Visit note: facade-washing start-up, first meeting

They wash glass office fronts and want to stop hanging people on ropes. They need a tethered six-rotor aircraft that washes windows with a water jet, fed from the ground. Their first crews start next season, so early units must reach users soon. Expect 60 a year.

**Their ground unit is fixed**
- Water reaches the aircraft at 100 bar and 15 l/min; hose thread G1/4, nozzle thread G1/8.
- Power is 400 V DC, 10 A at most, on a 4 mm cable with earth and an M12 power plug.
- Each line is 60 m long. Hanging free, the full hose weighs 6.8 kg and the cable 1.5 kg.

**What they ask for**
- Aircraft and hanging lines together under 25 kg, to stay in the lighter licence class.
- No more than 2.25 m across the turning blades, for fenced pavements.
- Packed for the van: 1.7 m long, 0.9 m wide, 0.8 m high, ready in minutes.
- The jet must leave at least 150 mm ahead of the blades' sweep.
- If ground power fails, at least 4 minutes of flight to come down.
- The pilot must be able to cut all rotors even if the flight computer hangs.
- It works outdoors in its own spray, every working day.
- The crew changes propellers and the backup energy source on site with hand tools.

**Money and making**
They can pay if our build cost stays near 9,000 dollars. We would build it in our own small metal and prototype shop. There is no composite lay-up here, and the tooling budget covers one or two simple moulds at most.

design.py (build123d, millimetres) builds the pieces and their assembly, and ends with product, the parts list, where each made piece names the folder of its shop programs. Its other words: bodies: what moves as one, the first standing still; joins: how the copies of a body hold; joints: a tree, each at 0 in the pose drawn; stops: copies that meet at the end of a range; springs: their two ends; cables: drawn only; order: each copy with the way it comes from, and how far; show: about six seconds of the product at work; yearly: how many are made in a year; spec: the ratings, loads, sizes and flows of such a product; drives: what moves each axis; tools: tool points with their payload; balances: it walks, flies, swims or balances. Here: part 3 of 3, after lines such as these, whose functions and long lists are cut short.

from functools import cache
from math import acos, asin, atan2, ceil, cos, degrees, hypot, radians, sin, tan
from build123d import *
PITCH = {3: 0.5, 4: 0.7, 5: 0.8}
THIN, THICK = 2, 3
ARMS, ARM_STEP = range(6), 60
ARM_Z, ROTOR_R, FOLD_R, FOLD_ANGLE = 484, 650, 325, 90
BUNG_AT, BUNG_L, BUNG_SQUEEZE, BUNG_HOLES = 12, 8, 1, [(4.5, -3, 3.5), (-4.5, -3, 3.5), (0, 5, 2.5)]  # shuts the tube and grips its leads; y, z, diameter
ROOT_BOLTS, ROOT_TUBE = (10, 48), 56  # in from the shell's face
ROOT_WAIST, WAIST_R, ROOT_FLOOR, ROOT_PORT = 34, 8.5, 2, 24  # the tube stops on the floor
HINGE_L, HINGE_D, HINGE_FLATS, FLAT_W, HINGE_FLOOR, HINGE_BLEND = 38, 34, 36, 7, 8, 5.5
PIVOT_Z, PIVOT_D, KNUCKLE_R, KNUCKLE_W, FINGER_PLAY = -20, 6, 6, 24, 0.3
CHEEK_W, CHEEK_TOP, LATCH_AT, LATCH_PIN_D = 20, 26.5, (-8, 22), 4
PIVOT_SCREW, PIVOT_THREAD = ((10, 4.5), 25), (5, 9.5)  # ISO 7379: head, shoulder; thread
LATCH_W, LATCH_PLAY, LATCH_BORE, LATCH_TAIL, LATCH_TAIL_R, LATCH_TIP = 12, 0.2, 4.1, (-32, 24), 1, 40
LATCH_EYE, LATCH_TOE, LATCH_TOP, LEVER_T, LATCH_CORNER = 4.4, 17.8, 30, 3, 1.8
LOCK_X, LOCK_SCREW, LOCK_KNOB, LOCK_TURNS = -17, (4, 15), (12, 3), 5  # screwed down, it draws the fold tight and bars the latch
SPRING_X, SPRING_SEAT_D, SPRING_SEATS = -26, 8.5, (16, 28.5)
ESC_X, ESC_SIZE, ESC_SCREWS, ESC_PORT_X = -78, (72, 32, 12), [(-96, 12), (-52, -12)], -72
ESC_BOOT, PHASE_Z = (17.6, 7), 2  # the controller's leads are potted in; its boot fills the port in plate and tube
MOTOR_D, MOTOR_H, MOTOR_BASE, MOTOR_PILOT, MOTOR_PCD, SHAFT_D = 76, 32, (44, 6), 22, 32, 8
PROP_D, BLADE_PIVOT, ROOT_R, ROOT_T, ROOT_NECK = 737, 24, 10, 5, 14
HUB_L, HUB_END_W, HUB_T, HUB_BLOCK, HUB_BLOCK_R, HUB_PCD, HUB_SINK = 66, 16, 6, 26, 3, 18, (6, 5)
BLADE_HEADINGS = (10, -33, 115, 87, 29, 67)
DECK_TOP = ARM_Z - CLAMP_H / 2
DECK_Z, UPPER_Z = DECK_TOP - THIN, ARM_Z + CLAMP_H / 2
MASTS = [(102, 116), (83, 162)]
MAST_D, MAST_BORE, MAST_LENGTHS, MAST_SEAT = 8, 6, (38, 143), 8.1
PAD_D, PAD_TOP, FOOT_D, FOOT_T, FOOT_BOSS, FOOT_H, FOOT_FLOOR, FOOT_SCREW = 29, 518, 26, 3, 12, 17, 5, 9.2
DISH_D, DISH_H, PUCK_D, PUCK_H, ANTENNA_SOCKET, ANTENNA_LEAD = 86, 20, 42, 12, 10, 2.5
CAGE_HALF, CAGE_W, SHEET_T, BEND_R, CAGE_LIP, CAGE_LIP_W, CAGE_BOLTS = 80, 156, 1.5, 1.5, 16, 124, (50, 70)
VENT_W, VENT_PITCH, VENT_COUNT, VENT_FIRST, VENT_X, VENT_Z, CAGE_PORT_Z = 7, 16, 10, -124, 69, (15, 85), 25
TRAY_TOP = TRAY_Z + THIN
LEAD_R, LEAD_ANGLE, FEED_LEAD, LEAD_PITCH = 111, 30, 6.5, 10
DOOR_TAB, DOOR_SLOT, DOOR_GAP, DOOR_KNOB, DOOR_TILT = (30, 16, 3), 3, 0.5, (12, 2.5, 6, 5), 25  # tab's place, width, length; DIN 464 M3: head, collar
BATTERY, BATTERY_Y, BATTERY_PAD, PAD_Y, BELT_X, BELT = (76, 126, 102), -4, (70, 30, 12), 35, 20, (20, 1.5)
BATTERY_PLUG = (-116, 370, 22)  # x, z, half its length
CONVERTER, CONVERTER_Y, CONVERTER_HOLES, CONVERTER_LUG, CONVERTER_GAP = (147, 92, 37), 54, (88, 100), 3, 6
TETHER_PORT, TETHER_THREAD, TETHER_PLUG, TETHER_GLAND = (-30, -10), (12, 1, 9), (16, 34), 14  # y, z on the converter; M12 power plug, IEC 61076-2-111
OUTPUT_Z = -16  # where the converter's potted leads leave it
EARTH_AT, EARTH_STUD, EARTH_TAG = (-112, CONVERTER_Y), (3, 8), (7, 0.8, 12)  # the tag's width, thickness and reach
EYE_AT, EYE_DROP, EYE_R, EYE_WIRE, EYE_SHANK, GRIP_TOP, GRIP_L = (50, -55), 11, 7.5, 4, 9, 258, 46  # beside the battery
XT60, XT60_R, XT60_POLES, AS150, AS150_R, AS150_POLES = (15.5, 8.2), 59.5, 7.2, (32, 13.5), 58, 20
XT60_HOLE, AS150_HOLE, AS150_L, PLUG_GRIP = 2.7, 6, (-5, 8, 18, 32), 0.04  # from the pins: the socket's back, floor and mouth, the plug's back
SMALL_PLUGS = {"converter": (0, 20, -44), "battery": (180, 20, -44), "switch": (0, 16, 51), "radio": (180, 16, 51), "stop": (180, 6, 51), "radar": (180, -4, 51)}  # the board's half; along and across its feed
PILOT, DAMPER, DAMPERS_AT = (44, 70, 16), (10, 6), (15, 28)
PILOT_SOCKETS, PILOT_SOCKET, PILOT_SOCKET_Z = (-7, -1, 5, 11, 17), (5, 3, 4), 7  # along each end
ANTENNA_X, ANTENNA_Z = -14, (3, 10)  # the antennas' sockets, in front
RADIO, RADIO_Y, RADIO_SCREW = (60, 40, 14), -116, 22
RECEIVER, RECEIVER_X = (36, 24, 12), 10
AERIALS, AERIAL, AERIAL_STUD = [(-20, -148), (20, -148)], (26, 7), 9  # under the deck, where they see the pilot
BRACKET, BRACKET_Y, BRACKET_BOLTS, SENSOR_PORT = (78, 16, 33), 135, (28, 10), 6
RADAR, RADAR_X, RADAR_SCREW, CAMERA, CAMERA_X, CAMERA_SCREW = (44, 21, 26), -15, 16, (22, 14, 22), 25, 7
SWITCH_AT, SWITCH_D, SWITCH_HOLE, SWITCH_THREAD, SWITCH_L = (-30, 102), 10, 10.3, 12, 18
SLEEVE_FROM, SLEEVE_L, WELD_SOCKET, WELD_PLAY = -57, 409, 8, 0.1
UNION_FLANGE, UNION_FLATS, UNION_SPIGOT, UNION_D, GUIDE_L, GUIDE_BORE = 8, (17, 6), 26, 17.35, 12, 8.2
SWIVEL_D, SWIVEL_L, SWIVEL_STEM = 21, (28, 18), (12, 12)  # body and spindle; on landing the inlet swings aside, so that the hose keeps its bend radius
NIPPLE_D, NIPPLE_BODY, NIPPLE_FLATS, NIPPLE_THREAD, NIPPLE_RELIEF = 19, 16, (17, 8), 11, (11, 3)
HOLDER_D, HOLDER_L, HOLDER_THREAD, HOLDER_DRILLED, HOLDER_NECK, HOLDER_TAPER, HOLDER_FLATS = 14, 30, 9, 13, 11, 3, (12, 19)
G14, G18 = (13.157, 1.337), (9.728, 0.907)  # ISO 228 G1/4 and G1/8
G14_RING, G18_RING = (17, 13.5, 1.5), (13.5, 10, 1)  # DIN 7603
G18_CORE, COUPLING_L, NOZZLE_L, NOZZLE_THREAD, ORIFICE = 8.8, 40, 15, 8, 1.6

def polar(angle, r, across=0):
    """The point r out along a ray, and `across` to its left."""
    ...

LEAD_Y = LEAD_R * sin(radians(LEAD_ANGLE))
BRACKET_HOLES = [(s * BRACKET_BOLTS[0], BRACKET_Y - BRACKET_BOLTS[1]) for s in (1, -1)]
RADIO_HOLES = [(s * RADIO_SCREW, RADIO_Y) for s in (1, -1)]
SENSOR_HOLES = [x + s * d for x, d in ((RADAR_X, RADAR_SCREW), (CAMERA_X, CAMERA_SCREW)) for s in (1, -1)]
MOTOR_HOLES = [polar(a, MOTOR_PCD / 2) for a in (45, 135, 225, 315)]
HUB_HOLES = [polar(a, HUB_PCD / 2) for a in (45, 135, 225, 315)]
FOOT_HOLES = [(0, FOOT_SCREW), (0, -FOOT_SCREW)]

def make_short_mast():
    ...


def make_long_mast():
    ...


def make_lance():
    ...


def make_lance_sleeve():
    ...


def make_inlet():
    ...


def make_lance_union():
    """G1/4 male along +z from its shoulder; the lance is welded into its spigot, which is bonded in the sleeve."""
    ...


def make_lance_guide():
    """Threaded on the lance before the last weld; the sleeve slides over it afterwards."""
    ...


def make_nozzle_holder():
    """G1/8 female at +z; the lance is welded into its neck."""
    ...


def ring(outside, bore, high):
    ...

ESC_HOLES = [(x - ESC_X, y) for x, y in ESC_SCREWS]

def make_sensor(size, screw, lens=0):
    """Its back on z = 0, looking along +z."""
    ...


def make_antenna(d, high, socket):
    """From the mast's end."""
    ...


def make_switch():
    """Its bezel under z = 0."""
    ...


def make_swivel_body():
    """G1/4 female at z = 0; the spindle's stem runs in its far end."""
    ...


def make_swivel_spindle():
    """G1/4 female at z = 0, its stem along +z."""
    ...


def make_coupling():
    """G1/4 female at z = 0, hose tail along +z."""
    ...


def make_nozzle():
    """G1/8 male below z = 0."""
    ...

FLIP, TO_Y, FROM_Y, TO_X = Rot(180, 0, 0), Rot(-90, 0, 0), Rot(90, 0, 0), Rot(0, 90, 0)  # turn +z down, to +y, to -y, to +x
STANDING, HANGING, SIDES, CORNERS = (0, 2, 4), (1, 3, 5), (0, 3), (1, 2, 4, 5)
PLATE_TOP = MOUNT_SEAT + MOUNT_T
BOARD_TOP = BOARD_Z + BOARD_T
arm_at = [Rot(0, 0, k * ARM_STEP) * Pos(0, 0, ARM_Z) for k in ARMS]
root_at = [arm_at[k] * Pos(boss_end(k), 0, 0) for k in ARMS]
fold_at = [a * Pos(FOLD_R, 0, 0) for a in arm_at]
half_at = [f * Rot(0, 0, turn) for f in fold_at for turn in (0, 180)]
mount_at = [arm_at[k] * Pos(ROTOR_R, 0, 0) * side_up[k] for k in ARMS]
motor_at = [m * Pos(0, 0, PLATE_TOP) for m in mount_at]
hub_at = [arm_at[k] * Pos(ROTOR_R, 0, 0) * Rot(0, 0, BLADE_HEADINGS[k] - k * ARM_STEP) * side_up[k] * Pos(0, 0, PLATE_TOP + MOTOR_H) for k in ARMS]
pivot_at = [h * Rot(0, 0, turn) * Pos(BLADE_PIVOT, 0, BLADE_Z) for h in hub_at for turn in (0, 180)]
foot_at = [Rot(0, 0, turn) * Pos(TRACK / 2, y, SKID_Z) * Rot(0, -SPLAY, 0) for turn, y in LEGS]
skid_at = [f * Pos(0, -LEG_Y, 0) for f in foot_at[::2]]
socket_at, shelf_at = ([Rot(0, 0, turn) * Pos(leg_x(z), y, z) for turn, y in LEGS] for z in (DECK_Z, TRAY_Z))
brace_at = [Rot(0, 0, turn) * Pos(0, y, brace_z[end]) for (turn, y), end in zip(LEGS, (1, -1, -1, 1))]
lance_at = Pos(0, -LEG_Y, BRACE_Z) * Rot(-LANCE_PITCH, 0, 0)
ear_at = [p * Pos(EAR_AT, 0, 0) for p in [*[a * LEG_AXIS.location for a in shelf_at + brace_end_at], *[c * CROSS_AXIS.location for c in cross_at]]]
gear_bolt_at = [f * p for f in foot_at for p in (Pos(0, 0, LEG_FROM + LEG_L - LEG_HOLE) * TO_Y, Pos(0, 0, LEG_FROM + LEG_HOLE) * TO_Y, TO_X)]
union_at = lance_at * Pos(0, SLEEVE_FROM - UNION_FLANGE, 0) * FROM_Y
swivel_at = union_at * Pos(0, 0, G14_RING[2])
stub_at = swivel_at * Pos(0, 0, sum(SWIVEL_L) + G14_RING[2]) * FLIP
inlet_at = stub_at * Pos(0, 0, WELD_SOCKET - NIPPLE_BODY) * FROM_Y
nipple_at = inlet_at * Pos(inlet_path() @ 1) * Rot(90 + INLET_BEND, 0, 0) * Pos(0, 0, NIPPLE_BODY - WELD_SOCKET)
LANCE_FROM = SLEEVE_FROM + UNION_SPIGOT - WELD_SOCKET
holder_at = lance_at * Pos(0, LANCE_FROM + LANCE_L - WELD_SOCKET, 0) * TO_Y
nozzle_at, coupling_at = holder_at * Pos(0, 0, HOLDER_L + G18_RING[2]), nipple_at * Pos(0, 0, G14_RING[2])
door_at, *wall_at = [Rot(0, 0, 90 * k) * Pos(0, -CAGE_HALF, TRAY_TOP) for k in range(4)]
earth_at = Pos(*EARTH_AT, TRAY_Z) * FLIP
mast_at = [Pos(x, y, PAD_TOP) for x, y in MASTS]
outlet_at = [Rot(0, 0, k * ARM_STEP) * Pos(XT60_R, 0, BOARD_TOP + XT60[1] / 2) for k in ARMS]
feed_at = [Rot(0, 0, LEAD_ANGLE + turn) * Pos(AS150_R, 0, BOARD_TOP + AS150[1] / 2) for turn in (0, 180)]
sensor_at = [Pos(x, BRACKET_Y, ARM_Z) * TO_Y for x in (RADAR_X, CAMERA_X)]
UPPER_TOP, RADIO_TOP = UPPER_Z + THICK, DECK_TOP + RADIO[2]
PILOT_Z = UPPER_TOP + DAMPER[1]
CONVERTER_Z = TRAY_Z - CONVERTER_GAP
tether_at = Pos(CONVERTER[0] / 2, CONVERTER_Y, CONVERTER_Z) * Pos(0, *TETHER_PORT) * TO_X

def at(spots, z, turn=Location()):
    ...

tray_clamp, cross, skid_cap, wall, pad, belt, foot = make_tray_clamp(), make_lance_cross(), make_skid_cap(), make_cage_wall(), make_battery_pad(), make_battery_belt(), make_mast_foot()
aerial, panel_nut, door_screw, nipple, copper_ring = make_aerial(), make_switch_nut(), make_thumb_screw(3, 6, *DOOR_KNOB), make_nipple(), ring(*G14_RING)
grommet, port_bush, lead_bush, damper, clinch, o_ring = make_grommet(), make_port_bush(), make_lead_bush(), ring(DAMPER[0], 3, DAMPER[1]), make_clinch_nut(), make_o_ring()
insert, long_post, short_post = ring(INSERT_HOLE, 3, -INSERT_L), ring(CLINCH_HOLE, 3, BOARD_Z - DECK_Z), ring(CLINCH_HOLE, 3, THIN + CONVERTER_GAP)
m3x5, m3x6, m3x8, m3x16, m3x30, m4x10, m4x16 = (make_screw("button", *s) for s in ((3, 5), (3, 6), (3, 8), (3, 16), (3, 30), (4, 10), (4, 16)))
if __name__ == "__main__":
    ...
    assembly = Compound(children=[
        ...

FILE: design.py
        *[p * clinch for p in at(BRACKET_HOLES, DECK_TOP + SHEET_T)],  # Bracket nut
        sensor_at[0] * make_sensor(RADAR, RADAR_SCREW),  # Radar-1
        sensor_at[1] * make_sensor(CAMERA, CAMERA_SCREW, 6),  # Camera-1
        *[Pos(x, BRACKET_Y - SHEET_T, ARM_Z) * FROM_Y * m3x6 for x in SENSOR_HOLES],  # Sensor screw
        Pos(*SWITCH_AT, DECK_Z) * make_switch(),  # Safety switch-1
        Pos(*SWITCH_AT, DECK_TOP) * panel_nut,  # Switch nut-1
        *[m * foot for m in mast_at],  # Mast foot
        *[m * lead_bush for m in mast_at],  # Lead bush
        *[m * p * insert for m in mast_at for p in at(FOOT_HOLES, 0)],  # Foot insert
        *[m * p * m3x8 for m in mast_at for p in at(FOOT_HOLES, FOOT_T)],  # Foot screw
        mast_at[0] * Pos(0, 0, FOOT_FLOOR) * Rot(0, -90, 0) * make_short_mast(),  # Short mast-1
        mast_at[1] * Pos(0, 0, FOOT_FLOOR) * Rot(0, -90, 0) * make_long_mast(),  # Long mast-1
        mast_at[0] * Pos(0, 0, FOOT_FLOOR + MAST_LENGTHS[0]) * make_antenna(DISH_D, DISH_H, 18),  # Satellite antenna-1
        mast_at[1] * Pos(0, 0, FOOT_FLOOR + MAST_LENGTHS[1]) * make_antenna(PUCK_D, PUCK_H, 18),  # Compass-1
        lance_at * Pos(0, SLEEVE_FROM, 0) * Rot(0, 0, 90) * make_lance_sleeve(),  # Lance sleeve-1
        union_at * make_lance_union(),  # Lance union-1
        lance_at * Pos(0, SLEEVE_FROM + SLEEVE_L - GUIDE_L, 0) * TO_Y * make_lance_guide(),  # Lance guide-1
        lance_at * Pos(0, LANCE_FROM, 0) * Rot(0, 0, 90) * make_lance(),  # Lance-1
        holder_at * make_nozzle_holder(),  # Nozzle holder-1
        holder_at * Pos(0, 0, HOLDER_L) * ring(*G18_RING),  # Nozzle ring-1
        nozzle_at * make_nozzle(),  # Nozzle-1
        inlet_at * make_inlet(),  # Inlet-1
        swivel_at * make_swivel_body(),  # Swivel body-1
        stub_at * Pos(0, 0, G14_RING[2]) * make_swivel_spindle(),  # Swivel spindle-1
        *[p * nipple for p in (nipple_at, stub_at)],  # Nipple
        *[p * copper_ring for p in (nipple_at, stub_at, union_at)],  # Coupling ring
        coupling_at * make_coupling(),  # Hose coupling-1
    ])

# ---------------------------------------------------------------- product

X, Y, Z = (1, 0, 0), (0, 1, 0), (0, 0, 1)
BACK, LEFT, BELOW = (0, -1, 0), (-1, 0, 0), (0, 0, -1)
BLACK, TEAL, NYLON, STEEL = "#1c1c1e anodised aluminium", "#0d6c86 anodised aluminium", "#1e1e20 plastic", "stainless steel"

AL, SHEET_AL, INOX = "aluminium 6061-T6", "aluminium 5052-H32", "stainless steel 316"
MOTOR = "brushless outrunner motor 6615, 100 rpm/V, 50 V, 1250 W peak, IP55, with two 698 bearings"
SWIVEL = "ball-bearing high-pressure swivel G1/4, stainless, 275 bar"
FEED_PAIR = "AS150U sealed anti-spark plug pair, 70 A, 150 A peak"


def point(place, *p):
    return [round(v, 3) for v in (place * Pos(*p)).position]


def way(place, d):
    return [round(v, 6) for v in (place * Pos(*d)).position - place.position]


def copies(name, count, k=0):
    """The k-th set of `count` copies of a piece."""
    return [f"{name}-{k * count + n + 1}" for n in range(count)]


def one(name, k=0):
    return f"{name}-{k + 1}"


def made(name, material, finish, **more):
    return {name: {"folder": name.lower().replace(" ", "_"), "material": material, "finish": finish, **more}}


def bought(name, what, finish, grams, **more):
    return {name: {"bought": what, "finish": finish, "grams": grams, **more}}


def standard(what, *names, finish=None):
    return {name: {"bought": what, **({"finish": finish} if finish else {})} for name in names}


def tapped(d, spots, start, end):
    return [{"male": False, "d": d, "pitch": PITCH[d], "from": [x, y, start], "to": [x, y, end]} for x, y in spots]


def axial_thread(size, male, start, end):
    return [{"male": male, "d": size[0], "pitch": size[1], "from": [0, 0, start], "to": [0, 0, end]}]


pieces = {
    **made("Shell", "PA12", "#d92a26 paint"), **made("Lower deck", AL, BLACK), **made("Upper deck", AL, BLACK),
    **made("Gasket", "foam", "black rubber"), **made("Arm seal", "foam", "black rubber"), **made("Window", "acrylic", "clear"),
    **made("Root socket", AL, BLACK), **made("Mount clamp", AL, BLACK), **made("Latch pin", "stainless steel 303", STEEL),
    **made("Side tube", AL, TEAL), **made("Corner tube", AL, TEAL), **made("Outer tube", AL, TEAL), **made("Arm cap", AL, "aluminium"),
    **made("Hinge half", AL, BLACK), **made("Latch", AL, BLACK), **made("Fold washer", "phenolic laminate", "#6b4423 plastic"), **made("Latch spring", "stainless spring steel 301", STEEL),
    **made("Hinge washer", "stainless steel 304", "blackened steel"),
    **made("Motor plate", AL, BLACK), **made("Back plate", AL, BLACK), **made("Hub", AL, BLACK), **made("Strap", AL, BLACK),
    **made("Blade bush", "stainless steel 303", STEEL), **made("Blade washer", "PTFE", "white plastic"),
    **made("Leg", AL, TEAL), **made("Brace", AL, TEAL), **made("Skid", AL, BLACK), **made("Skid cap", "rubber EPDM", "black rubber"),
    **made("Leg socket", "PA12", NYLON), **made("Skid tee", "PA12", NYLON), **made("Brace end", "PA12", NYLON), **made("Tray clamp", "PA12", NYLON), **made("Lance cross", "PA12", NYLON),
    **made("Tray", AL, BLACK), **made("Cage wall", SHEET_AL, BLACK), **made("Cage door", SHEET_AL, BLACK), **made("Sensor bracket", SHEET_AL, BLACK), **made("Battery pad", "foam", "black rubber"),
    **made("Mast foot", AL, BLACK), **made("Short mast", AL, BLACK), **made("Long mast", AL, BLACK), **made("Power board", "FR4", "green"),
    **made("Lance", INOX, STEEL), **made("Inlet", INOX, STEEL), **made("Lance union", INOX, STEEL), **made("Nipple", INOX, STEEL), **made("Nozzle holder", INOX, STEEL),
    **made("Lance sleeve", AL, BLACK), **made("Lance guide", INOX, STEEL),
    **bought("Motor base", MOTOR, BLACK, 40, material="aluminium", threads=tapped(4, MOTOR_HOLES, 0, MOTOR_BASE[1])),
    **bought("Motor stator", MOTOR, "copper", 205), **bought("Motor magnets", MOTOR, "nickel", 80),
    **bought("Motor bell", MOTOR, BLACK, 60, material="aluminium", threads=tapped(3, HUB_HOLES, MOTOR_H, MOTOR_H - 6.2)),
    **bought("Motor bearing outer", MOTOR, STEEL, 5), **bought("Motor bearing inner", MOTOR, STEEL, 2),
    **bought("Speed controller", "potted freewheeling speed controller 50 V 40 A, DShot, with potted-in leads, sold wired to its motor", "#2b2c30 paint", 60, threads=tapped(3, ESC_HOLES, 0, 6)),
    **bought("Clockwise blade", "29 inch carbon folding propeller blade, clockwise, sold in weighed and balanced pairs", NYLON, 47, material="carbon fibre"),
    **bought("Anticlockwise blade", "29 inch carbon folding propeller blade, anticlockwise, sold in weighed and balanced pairs", NYLON, 47, material="carbon fibre"),
    **bought("Hinge pin", "shoulder screw ISO 7379 6 x 25, M5, stainless", STEEL, 9, material="stainless steel 304", threads=axial_thread((PIVOT_THREAD[0], PITCH[5]), True, PIVOT_SCREW[1], PIVOT_SCREW[1] + PIVOT_THREAD[1])),
    **bought("Fold spring", "two nested disc springs DIN 2093 A 12.5, stainless, 1300 N", STEEL, 1, material="stainless spring steel 301"),
    **bought("Lock screw", "knurled thumb screw M4 x 15 with nylon patch, stainless", STEEL, 4, material="stainless steel 304", threads=axial_thread((LOCK_SCREW[0], PITCH[4]), True, 0, -LOCK_SCREW[1])),
    **bought("Door screw", "knurled thumb screw DIN 464 M3 x 6 with nylon patch, stainless", STEEL, 3, material="stainless steel 304", threads=axial_thread((3, PITCH[3]), True, 0, -6)),
    **bought("Converter", "potted isolated tether DC converter 400 V to 50 V 70 A 3500 W, IP67, with input fuse, thermal cut-out and a sealed fan on its fins", "#2b2c30 paint", 650, threads=[
        {"male": True, "d": TETHER_THREAD[0], "pitch": TETHER_THREAD[1], "from": [CONVERTER[0] / 2, *TETHER_PORT], "to": [CONVERTER[0] / 2 + TETHER_THREAD[2], *TETHER_PORT]}]),
    **bought("Tether plug", "M12 power plug with cable gland, S-coded, 2 poles and earth, 630 V 12 A, IP67", NYLON, 20, threads=axial_thread(TETHER_THREAD, False, 0, TETHER_THREAD[2] + 0.5)),
    **bought("Battery", "lithium polymer battery 12S 44.4 V 6 Ah 25C with protection, fuse and thermistor", "#8a8c90 plastic", 2000),
    **bought("Battery belt", "hook-and-loop strap 20 x 600", "black fabric", 10, material="fabric"),
    **bought("Battery socket", FEED_PAIR, NYLON, 16), **bought("Battery plug", FEED_PAIR, NYLON, 16),
    **bought("Arm socket", "XT60PW-F board socket", "yellow plastic", 4), **bought("Arm plug", "XT60 cable plug", "yellow plastic", 4),
    **bought("Feed socket", "AS150UPW-M board socket, 70 A, 150 A peak", NYLON, 18), **bought("Feed plug", "AS150U sealed cable plug, 70 A, 150 A peak", NYLON, 16),
    **bought("Flight controller", "flight controller 5 V with two supply inputs, triple IMU and barometer", "#d9772b plastic", 75),
    **bought("Damper", "silicone gel damper 10 x 6, adhesive on both faces", "#3d6fb5 plastic", 0.5, material="silicone"),
    **bought("Radio", "control and video radio 2.4 GHz 12 V 4 W", "#55585e plastic", 55, threads=tapped(3, [(x, 0) for x, _ in RADIO_HOLES], 0, 7)),
    **bought("Stop receiver", "868 MHz emergency-stop receiver 12 V 0.5 W with a latching contact, paired with its own guarded stop button", "#c9a227 plastic", 14),
    **bought("Aerial", "dome aerial 868 MHz and 2.4 GHz, IP67, stud M10 x 0.75, with coaxial lead", NYLON, 9, threads=axial_thread((SWITCH_D, 0.75), True, 0, AERIAL_STUD)),
    **bought("Radar", "60 GHz distance radar 12 V 2 W", NYLON, 35, threads=tapped(3, [(RADAR_SCREW, 0), (-RADAR_SCREW, 0)], 0, 6)),
    **bought("Camera", "camera 12 V 2 W", NYLON, 15, threads=tapped(3, [(CAMERA_SCREW, 0), (-CAMERA_SCREW, 0)], 0, 6)),
    **bought("Satellite antenna", "RTK GNSS receiver with antenna 5 V", "#cfcac4 plastic", 90), **bought("Compass", "compass puck 5 V", "#4a4644 plastic", 18),
    **bought("Grommet", "split rubber sealing grommet 34 x 16 x 2 for two 6.5 mm leads", "black rubber", 4, material="rubber"),
    **bought("Cage grommet", "split rubber grommet 24 x 1.5", "black rubber", 1.5, material="rubber"),
    **bought("Tube bung", "split soft silicone sealing insert 27 x 8 for three leads", "black rubber", 5, material="silicone"),
    **bought("Port bush", "nylon snap bush 20 x 8", NYLON, 0.8, material="PA6"), **bought("Lead bush", "ribbed rubber grommet 6 x 2.5", "black rubber", 0.2, material="rubber"),
    **bought("Earth tag", "toothed ring terminal M3 for 1.5 mm2", "nickel", 0.6, material="copper"),
    **bought("Nozzle ring", "copper sealing ring DIN 7603 10 x 13.5 x 1", "copper", 0.6, material="copper"),
    **bought("Coupling ring", "copper sealing ring DIN 7603 13.5 x 17 x 1.5", "copper", 1.1, material="copper"),
    **bought("Eye bolt", "stainless eye bolt M5", STEEL, 8, material="stainless steel 316", threads=axial_thread((5, PITCH[5]), True, 0, EYE_SHANK)),
    **bought("Tether grip", "woven cable grip for 4 mm cable", "#55585e paint", 6),
    **bought("Hose coupling", "swivel quick coupling G1/4 with strainer, 350 bar", STEEL, 50, material="stainless steel 316", threads=axial_thread(G14, False, 0, NIPPLE_THREAD + 1)),
    **bought("Swivel body", SWIVEL, STEEL, 45, material="stainless steel 316", threads=axial_thread(G14, False, 0, NIPPLE_THREAD + 1)),
    **bought("Swivel spindle", SWIVEL, STEEL, 35, material="stainless steel 316", threads=axial_thread(G14, False, 0, NIPPLE_THREAD + 1)),
    **bought("Nozzle", "fan nozzle G1/8, 15 deg, 15 L/min at 100 bar, with guard", NYLON, 14, material="stainless steel 316", threads=axial_thread(G18, True, 0, -NOZZLE_THREAD)),
    **bought("Safety switch", "sealed latching push button M10 x 0.75, IP67", NYLON, 6, threads=axial_thread((SWITCH_D, 0.75), True, 0, SWITCH_THREAD)),
    # Screws that have no nylon-insert nut are set with medium thread-locker.
    **standard("ISO7380 M3x5", "Key screw", "Hinge key screw", finish=STEEL), **standard("ISO7380 M3x6", "Cage screw", "Bracket screw", "Sensor screw", finish=STEEL),
    **standard("ISO7380 M3x8", "Shell screw", "Deck screw", "Mount key screw", "Controller screw", "Converter screw", "Board screw", "Foot screw", finish=STEEL),
    **standard("ISO7380 M3x16", "Ear screw", finish=STEEL), **standard("ISO7380 M3x30", "Root screw", finish=STEEL), **standard("ISO10642 M3x8", "Radio screw", finish=STEEL),
    **standard("ISO7380 M4x10", "Motor screw", finish=STEEL), **standard("ISO7380 M4x16", "Blade screw", "Socket screw", "Tray screw", finish=STEEL),
    **standard("ISO4762 M3x12", "Hub screw", finish=STEEL), **standard("ISO4762 M3x35", "Gear bolt", finish=STEEL),
    **standard("ISO4762 M3x40", "Mount screw", finish=STEEL), **standard("ISO4762 M4x25", "Pinch screw", finish=STEEL),
    **standard("ISO10511 M3", "Gear nut", "Ear nut", "Earth nut", finish=STEEL), **standard("ISO10511 M4", "Socket nut", "Tray nut", finish=STEEL),
    **standard("ISO7040 M5", "Eye nut", "Hinge nut", finish=STEEL),
    **standard("ISO4035 M10x0.75", "Switch nut", "Aerial nut", finish=STEEL), **standard("ORING 10x1.5", "Blade ring"),
    **standard("ISO2338 3x6", "Root dowel", finish=STEEL), **standard("DIN6799 3.2", "Latch clip", finish=STEEL), **standard("INSERT M3x6", "Shell insert", "Foot insert"),
    **standard("CLINCH M3", "Cage nut", "Door nut", "Bracket nut", finish=STEEL), **standard("STUD M3x8", "Earth stud", finish=STEEL),
    **standard("STANDOFF M3x12", "Board standoff", finish=STEEL), **standard("STANDOFF M3x8", "Converter standoff", finish=STEEL),
}


def inner_tube(k):
    return one("Side tube", SIDES.index(k)) if k in SIDES else one("Corner tube", CORNERS.index(k))


def blade(k, n):
    return one("Clockwise blade" if k in STANDING else "Anticlockwise blade", k // 2 * 2 + n)


def fixed_motor(k):
    return [one("Motor base", k), one("Motor stator", k), *copies("Motor bearing outer", 2, k)]


def turning_motor(k):
    return [one("Motor bell", k), one("Motor magnets", k), *copies("Motor bearing inner", 2, k)]


def sets(k, **counts):
    return [c for name, count in counts.items() for c in copies(name.replace("_", " "), count, k)]


# The latch opens until its tail meets the hinge; a blade swings until its neck meets the hub's block.
# The friction at a fold's pivot holds the arm at any angle: it is pushed down to its stop by hand, and stays there.
tail = (LATCH_AT[0] - LATCH_TAIL[0] - LATCH_TAIL_R, LATCH_TAIL[1] + LATCH_TAIL_R - LATCH_AT[1])
LATCH_OPEN = round(degrees(atan2(tail[1], tail[0]) + asin((LATCH_AT[1] - LATCH_TAIL_R - HINGE_D / 2) / hypot(*tail))), 1)
corner = (HUB_BLOCK / 2 - HUB_BLOCK_R - BLADE_PIVOT, HUB_BLOCK / 2 - HUB_BLOCK_R)
BLADE_SWING = round(degrees(atan2(corner[1], corner[0]) - asin((ROOT_R + HUB_BLOCK_R) / hypot(*corner))), 1)
BLADE_STOWED = 72
LOCK_OUT = 360 * ceil((LATCH_TOP - HINGE_D / 2) / PITCH[4])
UNLOCKED = {f"lock {k + 1}": 360 * LOCK_TURNS for k in ARMS}


def stowed(k):
    """Hub across the arm, both blades laid back toward the body, latch open."""
    turn = (k * ARM_STEP + 90 - BLADE_HEADINGS[k] + 90) % 180 - 90
    left = 1 if (BLADE_HEADINGS[k] + turn - k * ARM_STEP) % 360 == 90 else -1
    return {f"latch {k + 1}": LATCH_OPEN, f"rotor {k + 1}": turn, f"blade {k + 1}a": left * BLADE_STOWED, f"blade {k + 1}b": -left * BLADE_STOWED}


bodies, joints, stops, springs, drives, joins = {"frame": ["Lower deck-1"]}, [], [], [], [], []
for k in ARMS:
    arm, catch, lock, rotor, fold = (f"{name} {k + 1}" for name in ("arm", "latch", "lock", "rotor", "fold"))
    inner, outer = copies("Hinge half", 2, k)
    bodies[arm] = [one(name, 2 * k + 1) for name in ("Hinge half", "Port bush", "Pinch screw", "Hinge key screw", "Latch pin", "Latch clip")] + fixed_motor(k) + sets(
        k, Outer_tube=1, Arm_cap=1, Mount_clamp=3, Motor_plate=1, Back_plate=1, Mount_screw=6, Mount_key_screw=1, Motor_screw=4, Speed_controller=1, Controller_screw=2)
    bodies[catch], bodies[lock] = [one("Latch", k)], [one("Lock screw", k)]
    bodies[rotor] = turning_motor(k) + sets(k, Hub=1, Hub_screw=4, Blade_bush=2, Blade_ring=2, Blade_washer=4, Strap=1, Blade_screw=2)
    joints += [
        {"name": catch, "type": "hinge", "on": "frame", "moves": catch, "at": point(fold_at[k], LATCH_AT[0], 0, LATCH_AT[1]), "axis": way(fold_at[k], BACK), "range": [0, LATCH_OPEN],
         "after": {lock: UNLOCKED[lock]}},
        {"name": lock, "type": "screw", "on": catch, "moves": lock, "at": point(fold_at[k], LOCK_X, 0, LATCH_TOP), "axis": Z, "pitch": PITCH[4], "range": [0, LOCK_OUT], "comes_out": True},
        {"name": fold, "type": "hinge", "on": "frame", "moves": arm, "at": point(fold_at[k], 0, 0, PIVOT_Z), "axis": way(fold_at[k], Y), "range": [0, FOLD_ANGLE],
         "after": {lock: UNLOCKED[lock], **stowed(k)}, "holds_by": [one("Latch", k), one("Latch pin", 2 * k + 1)]},
        {"name": rotor, "type": "hinge", "on": arm, "moves": rotor, "at": point(motor_at[k], 0, 0, MOTOR_H / 2), "axis": Z},
    ]
    stops += [{"joint": fold, "at": end, "between": [inner, outer]} for end in (0, FOLD_ANGLE)]
    stops += [{"joint": catch, "at": end, "between": [one("Latch", k), other]} for end, other in ((0, one("Latch pin", 2 * k + 1)), (LATCH_OPEN, inner))]
    stops.append({"joint": lock, "at": 0, "between": [one("Lock screw", k), inner]})
    springs.append({"copy": one("Latch spring", k), "from": ["frame", point(fold_at[k], SPRING_X, 0, SPRING_SEATS[0])], "to": [catch, point(fold_at[k], SPRING_X, 0, SPRING_SEATS[1])]})
    drives.append({"joint": rotor, "by": [one("Motor stator", k), one("Motor bell", k)], "rated": 1.5, "peak": 2.8, "speed": 3600 * 6})
    for n, letter in enumerate("ab"):
        name = f"blade {k + 1}{letter}"
        bodies[name] = [blade(k, n)]
        joints.append({"name": name, "type": "hinge", "on": rotor, "moves": name, "at": point(pivot_at[2 * k + n], 0, 0, 0), "axis": Z, "range": [-BLADE_SWING, BLADE_SWING],
                       "holds_by": [one("Blade washer", 4 * k + 2 * n + 1), blade(k, n)]})
        stops += [{"joint": name, "at": s * BLADE_SWING, "between": [blade(k, n), one("Hub", k)]} for s in (1, -1)]
    joins += [[c, inner_tube(k), "clamp"] for c in (one("Root socket", k), inner)] + [[c, one("Outer tube", k), "clamp"] for c in [*copies("Mount clamp", 3, k), outer]]
    joins += [[bush, half, "snap"] for bush, half in zip(copies("Port bush", 2, k), (inner, outer))]
    joins += [[one("Arm cap", k), one("Outer tube", k), "glue"], [one("Arm seal", k), one("Root socket", k), "glue"], [one("Arm socket", k), "Power board-1", "solder"]]
    joins += [[one("Tube bung", k), inner_tube(k), "press"], *[[pin, "Lower deck-1", "press"] for pin in copies("Root dowel", 2, k)]]
    joins += [[one("Arm plug", k), one("Arm socket", k), "press"]]  # held by its sprung contacts and pulled by hand
bodies["inlet"] = ["Swivel spindle-1", "Inlet-1", *copies("Nipple", 2), *copies("Coupling ring", 2), "Hose coupling-1"]
joints.append({"name": "swivel", "type": "hinge", "on": "frame", "moves": "inlet", "at": point(swivel_at, 0, 0, SWIVEL_L[0]), "axis": way(lance_at, Y), "holds_by": "load"})
for k in range(4):
    joins += [[one("Tray clamp", k), one("Leg", k), "clamp"], [one("Brace end", k), one("Leg", k), "clamp"], [one("Skid cap", k), one("Skid", k // 2), "press"]]
    joins += [[one("Brace", k), one("Brace end", k), "glue"], [one("Brace", k), one("Lance cross", int(k in (0, 3))), "glue"]]  # epoxy
    joins += [[one("Board standoff", k), "Lower deck-1", "press"], [one("Converter standoff", k), "Tray-1", "press"]]
    joins += [[one("Damper", k), other, "glue"] for other in ("Upper deck-1", "Flight controller-1")]  # adhesive faces, as on the foam pieces
for k, (mast, antenna) in enumerate((("Short mast-1", "Satellite antenna-1"), ("Long mast-1", "Compass-1"))):
    joins += [[mast, one("Mast foot", k), "glue"], [antenna, mast, "glue"], [one("Lead bush", k), one("Mast foot", k), "press"]]
    joins += [[one("Mast foot", k), "Shell-1", "glue"]]  # bedded in a sealant that peels; the screws hold it
    joins += [[one("Lance cross", k), "Lance sleeve-1", "clamp"], [one("Bracket nut", k), "Sensor bracket-1", "press"], [one("Door nut", k), "Lower deck-1", "press"]]
    joins += [[one("Feed socket", k), "Power board-1", "solder"], [one("Battery pad", k), "Tray-1", "glue"]]
    joins += [[one("Feed plug", k), one("Feed socket", k), "press"]]  # held by its sprung contacts and pulled by hand
    joins += [[one("Battery belt", k), "Battery-1", "tie"]]  # drawn tight and closed by hook and loop
joins += [[nut, one("Cage wall", k), "press"] for k in range(3) for nut in copies("Cage nut", 2, k) + copies("Cage nut", 2, k + 3)] + [["Earth stud-1", "Tray-1", "press"]]
joins += [[i, "Shell-1", "press"] for i in copies("Shell insert", 8) + copies("Foot insert", 4)]  # knurled and melted in
joins += [["Window-1", "Shell-1", "glue"], ["Gasket-1", "Lower deck-1", "glue"], ["Stop receiver-1", "Radio-1", "glue"], ["Tether grip-1", "Eye bolt-1", "linked"]]
joins += [[a, b, "weld"] for a, b in (("Nipple-1", "Inlet-1"), ("Nipple-2", "Inlet-1"), ("Lance-1", "Lance union-1"), ("Nozzle holder-1", "Lance-1"))]  # TIG socket welds
joins += [[a, b, "glue"] for a, b in (("Lance union-1", "Lance sleeve-1"), ("Lance guide-1", "Lance sleeve-1"), ("Lance guide-1", "Lance-1"))]  # epoxy, after welding and passivating


def put(names, direction=None, travel=40, place=Location(), **more):
    step = {"put": [names] if isinstance(names, str) else names, **more}
    return {**step, "from": way(place, direction), "travel": travel} if direction else step


def group(name, steps, direction, travel, place=Location()):
    return [{"group": name, "steps": steps}, put(f"@{name}", direction, travel, place)]


def hinge_steps(n):
    h = half_at[n]
    return [put(one("Hinge key screw", n), Y, 10, h), put(one("Pinch screw", n), Y, 30, h)]


def latch_pin_steps(n):
    return [put(one("Latch pin", n), BACK, 28, half_at[n]), put(one("Latch clip", n), Z, 10)]


def arm_steps(k):
    """The drive's leads go with their plugs through plate, tube and fold; the bung is then closed round them."""
    f, m, washers = fold_at[k], mount_at[k], copies("Fold washer", 3, k)
    drive = [put(one("Motor plate", k)), put([one("Speed controller", k), *fixed_motor(k), *turning_motor(k)], Z, 20, m),
             put(copies("Controller screw", 2, k) + copies("Motor screw", 4, k), BELOW, 15, m)]
    steps = [put(one("Hinge half", 2 * k)), put(one("Hinge half", 2 * k + 1), X, 20, f), put(washers[:2], BELOW, 20, f), put(one("Fold spring", k), BACK, 10, f), put(one("Hinge pin", k), BACK, 40, f),
             *[put(one("Port bush", n), LEFT, 42, half_at[n]) for n in (2 * k, 2 * k + 1)],
             *latch_pin_steps(2 * k + 1), put(one("Latch spring", k), Z, 20), put(one("Latch", k), Z, 20), *latch_pin_steps(2 * k), put(one("Lock screw", k), Z, 20),
             put(inner_tube(k), LEFT, 45, f), *hinge_steps(2 * k), put(one("Outer tube", k), X, 45, f), *hinge_steps(2 * k + 1),
             *[put(name, Y, 15, f) for name in (washers[2], one("Hinge washer", k), one("Hinge nut", k))],
             put(copies("Mount clamp", 3, k), X, 150, m), put(one("Back plate", k), BELOW, 20, m), put(one("Mount key screw", k), BELOW, 12, m),
             *group(f"drive {k + 1}", drive, Z, 25, m), put(copies("Mount screw", 6, k), BELOW, 45, m), put(one("Arm cap", k), X, 15, m), put(one("Tube bung", k), LEFT, 25, f)]
    return [*group(f"arm set {k + 1}", steps, X, 70, f), put(one("Key screw", k), Z, 10)]


def propeller_steps(k):
    h, washers = hub_at[k], copies("Blade washer", 4, k)
    layers = [copies("Blade ring", 2, k), copies("Blade bush", 2, k), washers[::2], [blade(k, 0), blade(k, 1)], washers[1::2], [one("Strap", k)], copies("Blade screw", 2, k)]
    return [*group(f"propeller {k + 1}", [put(one("Hub", k)), *[put(names, Z, 20, h) for names in layers]], Z, 20, h), put(copies("Hub screw", 4, k), Z, 25, h)]


def ear_steps(n):
    return [put(one("Ear screw", n), Y, 20, ear_at[n]), put(one("Ear nut", n), BACK, 10, ear_at[n])]


def bolt_steps(n):
    return [put(one("Gear bolt", n), Z, 35, gear_bolt_at[n]), put(one("Gear nut", n), BELOW, 10, gear_bolt_at[n])]


def brace_steps(cross, right, left):
    """The bonded brace slides up one leg; the other leg then passes through its far end."""
    steps = [put(one("Lance cross", cross)), *[put(one(name, k), X, 35, brace_at[k]) for k in (right, left) for name in ("Brace", "Brace end")]]
    return [put(one("Leg", right), BELOW, 330, foot_at[right]), *group(f"brace set {cross + 1}", steps, BELOW, 230, foot_at[right]), put(one("Leg", left), BELOW, 470, foot_at[left])]


def skid_steps(side):
    s, legs = skid_at[side], (2 * side, 2 * side + 1)
    steps = [put(one("Skid", side))]
    for k, end in zip(legs, (Y, BACK)):
        steps += [put(one("Skid tee", k), end, 190, s), *bolt_steps(3 * k + 2), put(one("Skid cap", k), end, 60, s)]
    return group(f"skid set {side + 1}", steps, BELOW, 45, s) + [step for k in legs for n in (3 * k, 3 * k + 1) for step in bolt_steps(n)]


order = [put("Lower deck-1"), put(copies("Board standoff", 4), BELOW, 15), put(copies("Door nut", 2) + copies("Root dowel", 12), Z, 8),
         put(copies("Root socket", 6), Z), put(copies("Deck screw", 24), BELOW, 12),
         put(copies("Leg socket", 4), BELOW), put(copies("Socket screw", 12), BELOW, 20), put(copies("Socket nut", 12), Z, 12), put("Safety switch-1", BELOW, 25), put("Switch nut-1", Z, 20),
         put(copies("Aerial", 2), BELOW, 15), put(copies("Aerial nut", 2), Z, 12), put("Radio-1", Z), put("Stop receiver-1", Z),
         *group("sensor set", [put("Sensor bracket-1"), put(copies("Bracket nut", 2), Z, 8), put(["Radar-1", "Camera-1"], Y, 10), put(copies("Sensor screw", 4), BACK, 10)], Z, 40),
         put(copies("Radio screw", 2) + copies("Bracket screw", 2), BELOW, 10), put("Gasket-1", Z, 70), *[put(one("Arm seal", k), X, 15, arm_at[k]) for k in ARMS]]
for k in range(3):
    order += group(f"wall set {k + 1}", [put(one("Cage wall", k)), put(copies("Cage nut", 2, k), Z, 6), put(copies("Cage nut", 2, k + 3), BELOW, 6)], BELOW, 30)
order += [put(copies("Cage screw", 6, 1), Z, 10)]
order += group("tray set", [put("Tray-1"), put(copies("Converter standoff", 4) + ["Earth stud-1"], Z, 12),
                            put("Eye bolt-1", BELOW, 15), put("Eye nut-1", Z, 12), put(copies("Battery pad", 2), Z, 10),
                            *[put(one("Tray clamp", k), X, 40, shelf_at[k]) for k in range(4)], put(copies("Tray screw", 4), Z, 20), put(copies("Tray nut", 4), BELOW, 12)], BELOW, 120)
order += [put(copies("Cage screw", 6), BELOW, 10), put(["Battery-1", "Cage grommet-1"], BACK, 200),
          put(copies("Battery belt", 2), in_place="tied"),  # looped through the tray's slots and closed by hook and loop
          put("Converter-1", BELOW, 20), put(copies("Converter screw", 4), BELOW, 45), put("Earth tag-1", BELOW, 12), put("Earth nut-1", BELOW, 12)]
order += [*brace_steps(0, 1, 2), *brace_steps(1, 0, 3), *skid_steps(0), *skid_steps(1), *[step for n in range(8) for step in ear_steps(n)]]
order += group("lance set", [put("Lance union-1"), put("Lance-1", Y, 15, lance_at),
                             put("Lance guide-1", Y, 960, lance_at), put("Nozzle holder-1", Y, 15, lance_at), put("Lance sleeve-1", Y, 1445, lance_at)], BACK, 1350, lance_at)
order += [*ear_steps(8), *ear_steps(9), put("Nozzle ring-1", Y, 5, lance_at), put("Nozzle-1", Y, 15, lance_at),
          put("Coupling ring-3", Z, 15, union_at), put(["Swivel body-1", "Swivel spindle-1"], Z, 15, union_at)]
order += group("inlet set", [put("Inlet-1"), put("Nipple-1", Z, 15, nipple_at), put("Nipple-2", Z, 15, stub_at), put("Coupling ring-2", Z, 15, stub_at)], BACK, 15, lance_at)
order += [put("Coupling ring-1", Z, 15, nipple_at), put("Hose coupling-1", Z, 15, nipple_at)]
order += group("board set", [put("Power board-1"), put(copies("Arm socket", 6) + copies("Feed socket", 2), Z, 12)], Z, 40) + [put(copies("Board screw", 4), Z, 12)]
for k in ARMS:
    order += [*arm_steps(k), put(one("Arm plug", k), X, 12, outlet_at[k])]
order += [put(one("Feed plug", k), X, 14, feed_at[k]) for k in (0, 1)] + [put(copies("Grommet", 3), Z, 12)]
order += [put("Upper deck-1", Z), put(copies("Root screw", 24), Z, 35), put(copies("Damper", 4), Z, 10), put("Flight controller-1", Z, 20)]
order += group("shell set", [put("Shell-1"), put(copies("Shell insert", 8), BELOW, 18), put(copies("Foot insert", 4), Z, 10), put("Window-1", BACK, 20), put(copies("Mast foot", 2), Z, 20),
                             put(copies("Lead bush", 2), BELOW, 18), put(copies("Foot screw", 4), Z, 20), put(["Short mast-1", "Long mast-1"], Z, 20), put(["Satellite antenna-1", "Compass-1"], Z, 15)], Z, 90)
order += [put(copies("Shell screw", 8), BELOW, 12), put(["Battery socket-1", "Battery plug-1"], LEFT, 60),
          put("Cage door-1", turn={"at": point(door_at, 0, -SHEET_T / 2, -THIN / 2), "axis": X, "angle": DOOR_TILT}, path=[[0, -2, 4], [0, -100, 0]]), put(copies("Door screw", 2), BELOW, 10)]
order += [*[step for k in ARMS for step in propeller_steps(k)], put("Tether grip-1", in_place="opened"), put("Tether plug-1", X, 15)]

# Rails
#   400 V, 10 A   ground unit, behind its breaker and insulation monitor, through the tether and its M12 plug, to the converter's fuse
#   earth         the tether's third core to the converter's case, and from there by its own lead and stud to tray and frame
#   50 V bus      converter (70 A) and backup battery (150 A), each by 10 mm2 leads and an AS150U to its own ideal diode and switch on the power board.
#                 Neither can feed the other: the battery is charged on the ground, never aboard. Hover at full load takes 48 A.
#   5 V, 1.5 A    twice: a fuse and a regulator on each feed, ahead of its switch, to the flight controller's two inputs; from it the satellite antenna and the compass
#   12 V, 1.5 A   from either feed by a fuse and a diode of its own: stop receiver, radio with camera, and radar, the last two behind resettable fuses
# Each motor: 30 A peak by three 2.5 mm2 phase leads from its 40 A sensorless controller, which takes 25 A peak from the bus (29 A on the battery) by
# 2.5 mm2 leads and an XT60, and its commands by a line of its own from the flight controller. That reads both feeds' currents, and on the battery
# holds the sum to 140 A. There are no brakes or encoders; the converter drives its own fan.
# The radar has a CAN pair to itself, ended at both ends; the radio has a serial line, and the camera's lead goes straight to the radio.
# The pilot's guarded stop button keys the stop receiver. That, or the safety switch, opens the switches of both feeds without the
# flight controller, and so takes the power off all six drives; a second contact of that button trips the ground unit too.
# The ground unit's own stop cuts only the 400 V and the pump: the aircraft then lands on its battery.

RED, DARK, GREY = "#c0281e plastic", "black rubber", "#77797d plastic"


def run(body, place, *stations):
    """Stations (point, direction) of a cable, given in `place`."""
    return [[body, point(place, *p), way(place, d)] for p, d in stations]


def cable(d, finish, *runs):
    return {"d": d, "finish": finish, "through": [station for r in runs for station in r]}


def fixed(*stations):
    return run("frame", Location(), *stations)


def arm_lead(k, hole):
    """From the root socket through a hole of the bung and the fold, in waves that the fold pulls straight, and up to the speed controller.
    The three leads of an arm share a braided sleeve, which is left out"""
    (y, z, _), low, bung = hole, -4, BUNG_AT - ROOT_TUBE
    close = 0.7 * y
    side = close if k in STANDING else -close
    waves = [((56 + 29 * n, close, 8 * (-1) ** n), X) for n in range(6)]
    return [run("frame", root_at[k], ((-ROOT_TUBE - ROOT_FLOOR, y, z), X), ((bung + BUNG_L, y, z), X)), run("frame", fold_at[k], ((-HINGE_L / 2, close, low), X), ((-4, close, low), X)),
            run(f"arm {k + 1}", fold_at[k], ((4, close, low), X), ((HINGE_L - 8, close, low), X), *waves),
            run(f"arm {k + 1}", mount_at[k], ((ESC_PORT_X - 16, side, -4), X), ((ESC_PORT_X, side, PLATE_TOP - ESC_BOOT[1]), Z))]


def feed_end(k, y):
    """Up through the deck's grommet and over into the board's plug."""
    high, back = AS150[1] / 2 + BOARD_TOP, AS150_R + AS150_L[3]
    return run("frame", Rot(0, 0, LEAD_ANGLE + 180 * k), ((LEAD_R, y, DECK_Z - 12), Z), ((LEAD_R, y, high - LEAD_R + back), Z), ((back, y, high), LEFT))


def small_plug(name):
    turn, along, across = SMALL_PLUGS[name]
    return polar(LEAD_ANGLE + turn, along, across)


def from_board(name, heading, high, aside=0):
    x, y = small_plug(name)
    x += aside
    return fixed(((x, y, BOARD_TOP), Z), ((x, y, high - TURN), Z), ((x + TURN * heading[0], y + TURN * heading[1], high), heading))


def from_pilot(end, n, way_on):
    """From socket n in the flight controller's front (end 0) or rear, down through the upper deck's window, and on outward (1) or inward (-1)."""
    x, y, z = PILOT_SOCKETS[n], RISER_Y, PILOT_Z + PILOT_SOCKET_Z
    return run("frame", Rot(0, 0, 180 * end), ((x, PILOT[1] / 2 - PILOT_SOCKET[1], z), Y), ((x, y - TURN, z), Y), ((x, y, z - TURN), BELOW), ((x, y + way_on * TURN, LOOM_Z), (0, way_on, 0)))


def backward(stations):
    return [[body, p, [-v for v in d]] for body, p, d in stations[::-1]]


def hanging(start, *drift):
    """A line that trails from the aircraft; each drift is (drop, sideways)."""
    x, y, z = start
    spots = [Vector(x, y, z), *[Vector(x, y, z) + Vector(*polar(210, aside), -drop) for drop, aside in drift]]
    return fixed(*[(p, (spots[max(n - 1, 0)] - spots[min(n + 1, len(spots) - 1)]).normalized()) for n, p in enumerate(spots)][:0:-1])


cables = []
TURN, RISER_Y, LOOM_Z, CROSS_Z, SIGNAL_D = 10, 53, 497, 500, 2.5  # the thin leads' bends, where they rise, and their two layers under the upper deck
plug_z, lead_z, port_z = XT60[1] / 2 + BOARD_TOP - ARM_Z, CONVERTER_Z + TETHER_PORT[1], TRAY_TOP + CAGE_PORT_Z
for k, (end, socket, way_on) in enumerate(((0, 4, -1), (0, 3, 1), (0, 0, 1), (1, 4, -1), (1, 3, 1), (1, 0, 1))):
    for colour, hole, y in ((RED, BUNG_HOLES[0], XT60_POLES / 2), (DARK, BUNG_HOLES[1], -XT60_POLES / 2)):
        cables.append(cable(hole[2], colour, run("frame", arm_at[k], ((XT60_R + 24, y, plug_z), X)), *arm_lead(k, hole)))
    over_board = run("frame", arm_at[k], ((60, 10, LOOM_Z - ARM_Z), (1, -0.2, 0))) if k in SIDES else []
    cables.append(cable(SIGNAL_D, GREY, from_pilot(end, socket, way_on), over_board, *arm_lead(k, BUNG_HOLES[2])))
    cables += [cable(3, DARK, run(f"arm {k + 1}", motor_at[k], ((ESC_X + ESC_SIZE[0] / 2, y, PHASE_Z), X), ((0.4 - MOTOR_BASE[0] / 2, y, PHASE_Z), X))) for y in (-4, 0, 4)]
for colour, s in ((RED, 1), (DARK, -1)):
    (x, y), out_z, side = polar(LEAD_ANGLE, LEAD_R, s * LEAD_PITCH / 2), CONVERTER_Z + OUTPUT_Z, -LEAD_Y - s * 3.5
    cables += [
        cable(FEED_LEAD, colour, fixed(((CONVERTER[0] / 2, y, out_z), X), ((x - 20, y, out_z), X), ((x, y, out_z + 20), Z)), feed_end(0, s * LEAD_PITCH / 2)),
        cable(FEED_LEAD, colour, fixed(((-BATTERY[0] / 2, side, port_z), LEFT), ((BATTERY_PLUG[0] + 21, side, port_z), LEFT), ((BATTERY_PLUG[0], side, BATTERY_PLUG[1] - BATTERY_PLUG[2]), Z))),
        cable(FEED_LEAD, colour, fixed(((BATTERY_PLUG[0], side, BATTERY_PLUG[1] + BATTERY_PLUG[2]), Z)), feed_end(1, s * LEAD_PITCH / 2)),
    ]
radio_y, radio_z = RADIO_Y + RADIO[1] / 2, DECK_TOP + 9
cables += [cable(SIGNAL_D, GREY, *runs) for runs in (
    (from_board("battery", X, LOOM_Z), backward(from_pilot(0, 1, -1))),
    (from_board("converter", LEFT, LOOM_Z), backward(from_pilot(1, 1, -1))),
    (from_pilot(0, 2, 1), fixed(((RADAR_X - 1.3, BRACKET_Y - 15, ARM_Z), Y), ((RADAR_X - 1.3, BRACKET_Y, ARM_Z), Y))),
    (from_pilot(1, 2, 1), fixed(((-PILOT_SOCKETS[2], radio_y, radio_z), BACK))),
    (from_board("radar", Y, CROSS_Z), fixed(((small_plug("radar")[0], 70, CROSS_Z), Y), ((RADAR_X + 1.3, BRACKET_Y - 10, ARM_Z), Y), ((RADAR_X + 1.3, BRACKET_Y, ARM_Z), Y))),
    (from_board("radio", BACK, 490), fixed(((small_plug("radio")[0], radio_y, radio_z), BACK))),
    (from_board("switch", Y, 492), fixed(((SWITCH_AT[0], SWITCH_AT[1] - TURN, 492), Y), ((*SWITCH_AT, DECK_Z + SWITCH_L), BELOW))),
    (fixed(((CAMERA_X, BRACKET_Y, ARM_Z), BACK), ((CAMERA_X, BRACKET_Y - 10, ARM_Z), BACK), ((33, 80, CROSS_Z), BACK), ((33, -55, CROSS_Z), BACK), ((CAMERA_X, radio_y, radio_z), BACK)),),
)]

for colour, aside in ((RED, 1.25), (GREY, 0), (DARK, -1.25)):  # the stop receiver's 12 V, contact and ground
    x, y = small_plug("stop")[0] + aside, RADIO_Y + RECEIVER[1] / 2
    cables.append(cable(1.2, colour, from_board("stop", BACK, 490, aside), fixed(((x, y, RADIO_TOP + RECEIVER[2] / 2), BACK))))
for (x, y), back, z in zip(AERIALS, (RADIO[1] / 2, RECEIVER[1] / 2), (RADIO_TOP - 1, RADIO_TOP + 2)):
    drop = z - DECK_Z - AERIAL_STUD
    cables.append(cable(1.4, DARK, fixed(((x, RADIO_Y - back, z), BACK), ((x, y + drop, z), BACK), ((x, y, z - drop), BELOW))))
low = UPPER_TOP + 3
for (x, y), length, angle, z in zip(MASTS, MAST_LENGTHS, (180, 225), ANTENNA_Z):  # each antenna's lead has a loop under the spine, so that the shell lifts
    over = [((x + dx, y + dy, low), (*polar(angle, 1), 0)) for dx, dy in (polar(angle, 9), polar(angle, 58))]
    loop = [((Vector(ANTENNA_X + 24, 88, low + z - ANTENNA_Z[0] + 0.8 * n) + Vector(polar(90 + 90 * n, 24))), (*polar(180 + 90 * n, 1), 0)) for n in range(6)]
    plug = ((ANTENNA_X, PILOT[1] / 2 - PILOT_SOCKET[1], PILOT_Z + z), BACK)
    cables.append(cable(ANTENNA_LEAD, DARK, fixed(((x, y, PAD_TOP + FOOT_FLOOR + length), BELOW), ((x, y, low + 9), BELOW), *over, *loop, plug)))
cables.append(cable(2.5, "#7fa82e plastic", fixed(((-CONVERTER[0] / 2, CONVERTER_Y, CONVERTER_Z - 5), LEFT), (point(earth_at, EARTH_TAG[2], 0, EARTH_TAG[1] + 1.2), LEFT))))
tether_z, (plug_x, plug_y, _) = GRIP_TOP + 13, point(tether_at, 0, 0, TETHER_PLUG[1])
cables.append(cable(4, DARK, hanging((*EYE_AT, GRIP_TOP - GRIP_L), (180, 0), (400, 28), (680, 50), (1000, 98)), fixed(
    ((*EYE_AT, GRIP_TOP - GRIP_L), Z), ((*EYE_AT, GRIP_TOP), Z), ((EYE_AT[0] + 13, EYE_AT[1], tether_z), X), ((plug_x, EYE_AT[1], tether_z + 4), X),
    ((plug_x + 18, (plug_y + EYE_AT[1]) / 2, lead_z - 4), Y), ((plug_x, plug_y, lead_z), LEFT), ((plug_x - TETHER_GLAND, plug_y, lead_z), LEFT))))
hose_end = point(coupling_at, 0, 0, COUPLING_L)
cables.append(cable(9, "#5f6f8f plastic", hanging(hose_end, (190, 20), (400, 62), (690, 130), (1110, 233)), run("inlet", coupling_at, ((0, 0, COUPLING_L), BELOW))))  # the water hose, whose bore is left out; of hose and tether only the top metre is drawn

spin = {f"rotor {k + 1}": (-1 if k in STANDING else 1) * 2160 for k in ARMS}
stow = {name: value + spin.get(name, 0) for k in ARMS for name, value in stowed(k).items()}
folds = [f"fold {k + 1}" for k in ARMS]

product = {
    "name": "Tethered facade-washing hexacopter",
    "yearly": 60,
    "pieces": pieces, "bodies": bodies, "joins": joins, "joints": joints, "stops": stops, "springs": springs, "drives": drives, "cables": cables, "order": order,
    "balances": True,  # it flies
    "tools": [{"on": "Hose coupling-1", "at": hose_end, "payload_kg": 6.8}, {"on": "Eye bolt-1", "at": [*EYE_AT, GRIP_TOP], "payload_kg": 1.5}],  # 60 m of full hose and of tether
    "show": [{"move": spin, "seconds": 3.2, "steady": True}, {"move": UNLOCKED, "seconds": 0.5}, {"move": stow, "seconds": 0.6}, {"move": dict.fromkeys(folds, FOLD_ANGLE), "seconds": 0.9},
             {"move": dict.fromkeys(folds, 0), "seconds": 0.9}, {"move": {name: spin.get(name, 0) for name in stow}, "seconds": 0.6}, {"move": dict.fromkeys(UNLOCKED, 0), "seconds": 0.5}],
    "spec": {
        "grams": 14200,
        "volts": 400, "watts": 3500,
        "mates": [["Nipple-1", "G1/4"], ["Nozzle holder-1", "G1/8"]],
        "flows": [{"of": "water", "bar": 100, "in": point(coupling_at, 0, 0, COUPLING_L - 2), "out": point(nozzle_at, 0, 0, NOZZLE_L - 5), "bore": ORIFICE - 0.1}],
        "loads": [{"on": "Nozzle-1", "newtons": 35, "way": way(lance_at, BACK)}, {"on": "Hose coupling-1", "newtons": 67, "way": BELOW},
                  {"on": "Eye bolt-1", "newtons": 100, "way": BELOW}, {"on": "Hub-1", "newtons": 74, "way": Z}, {"in": "Lance-1", "bar": 200}],
    },
}
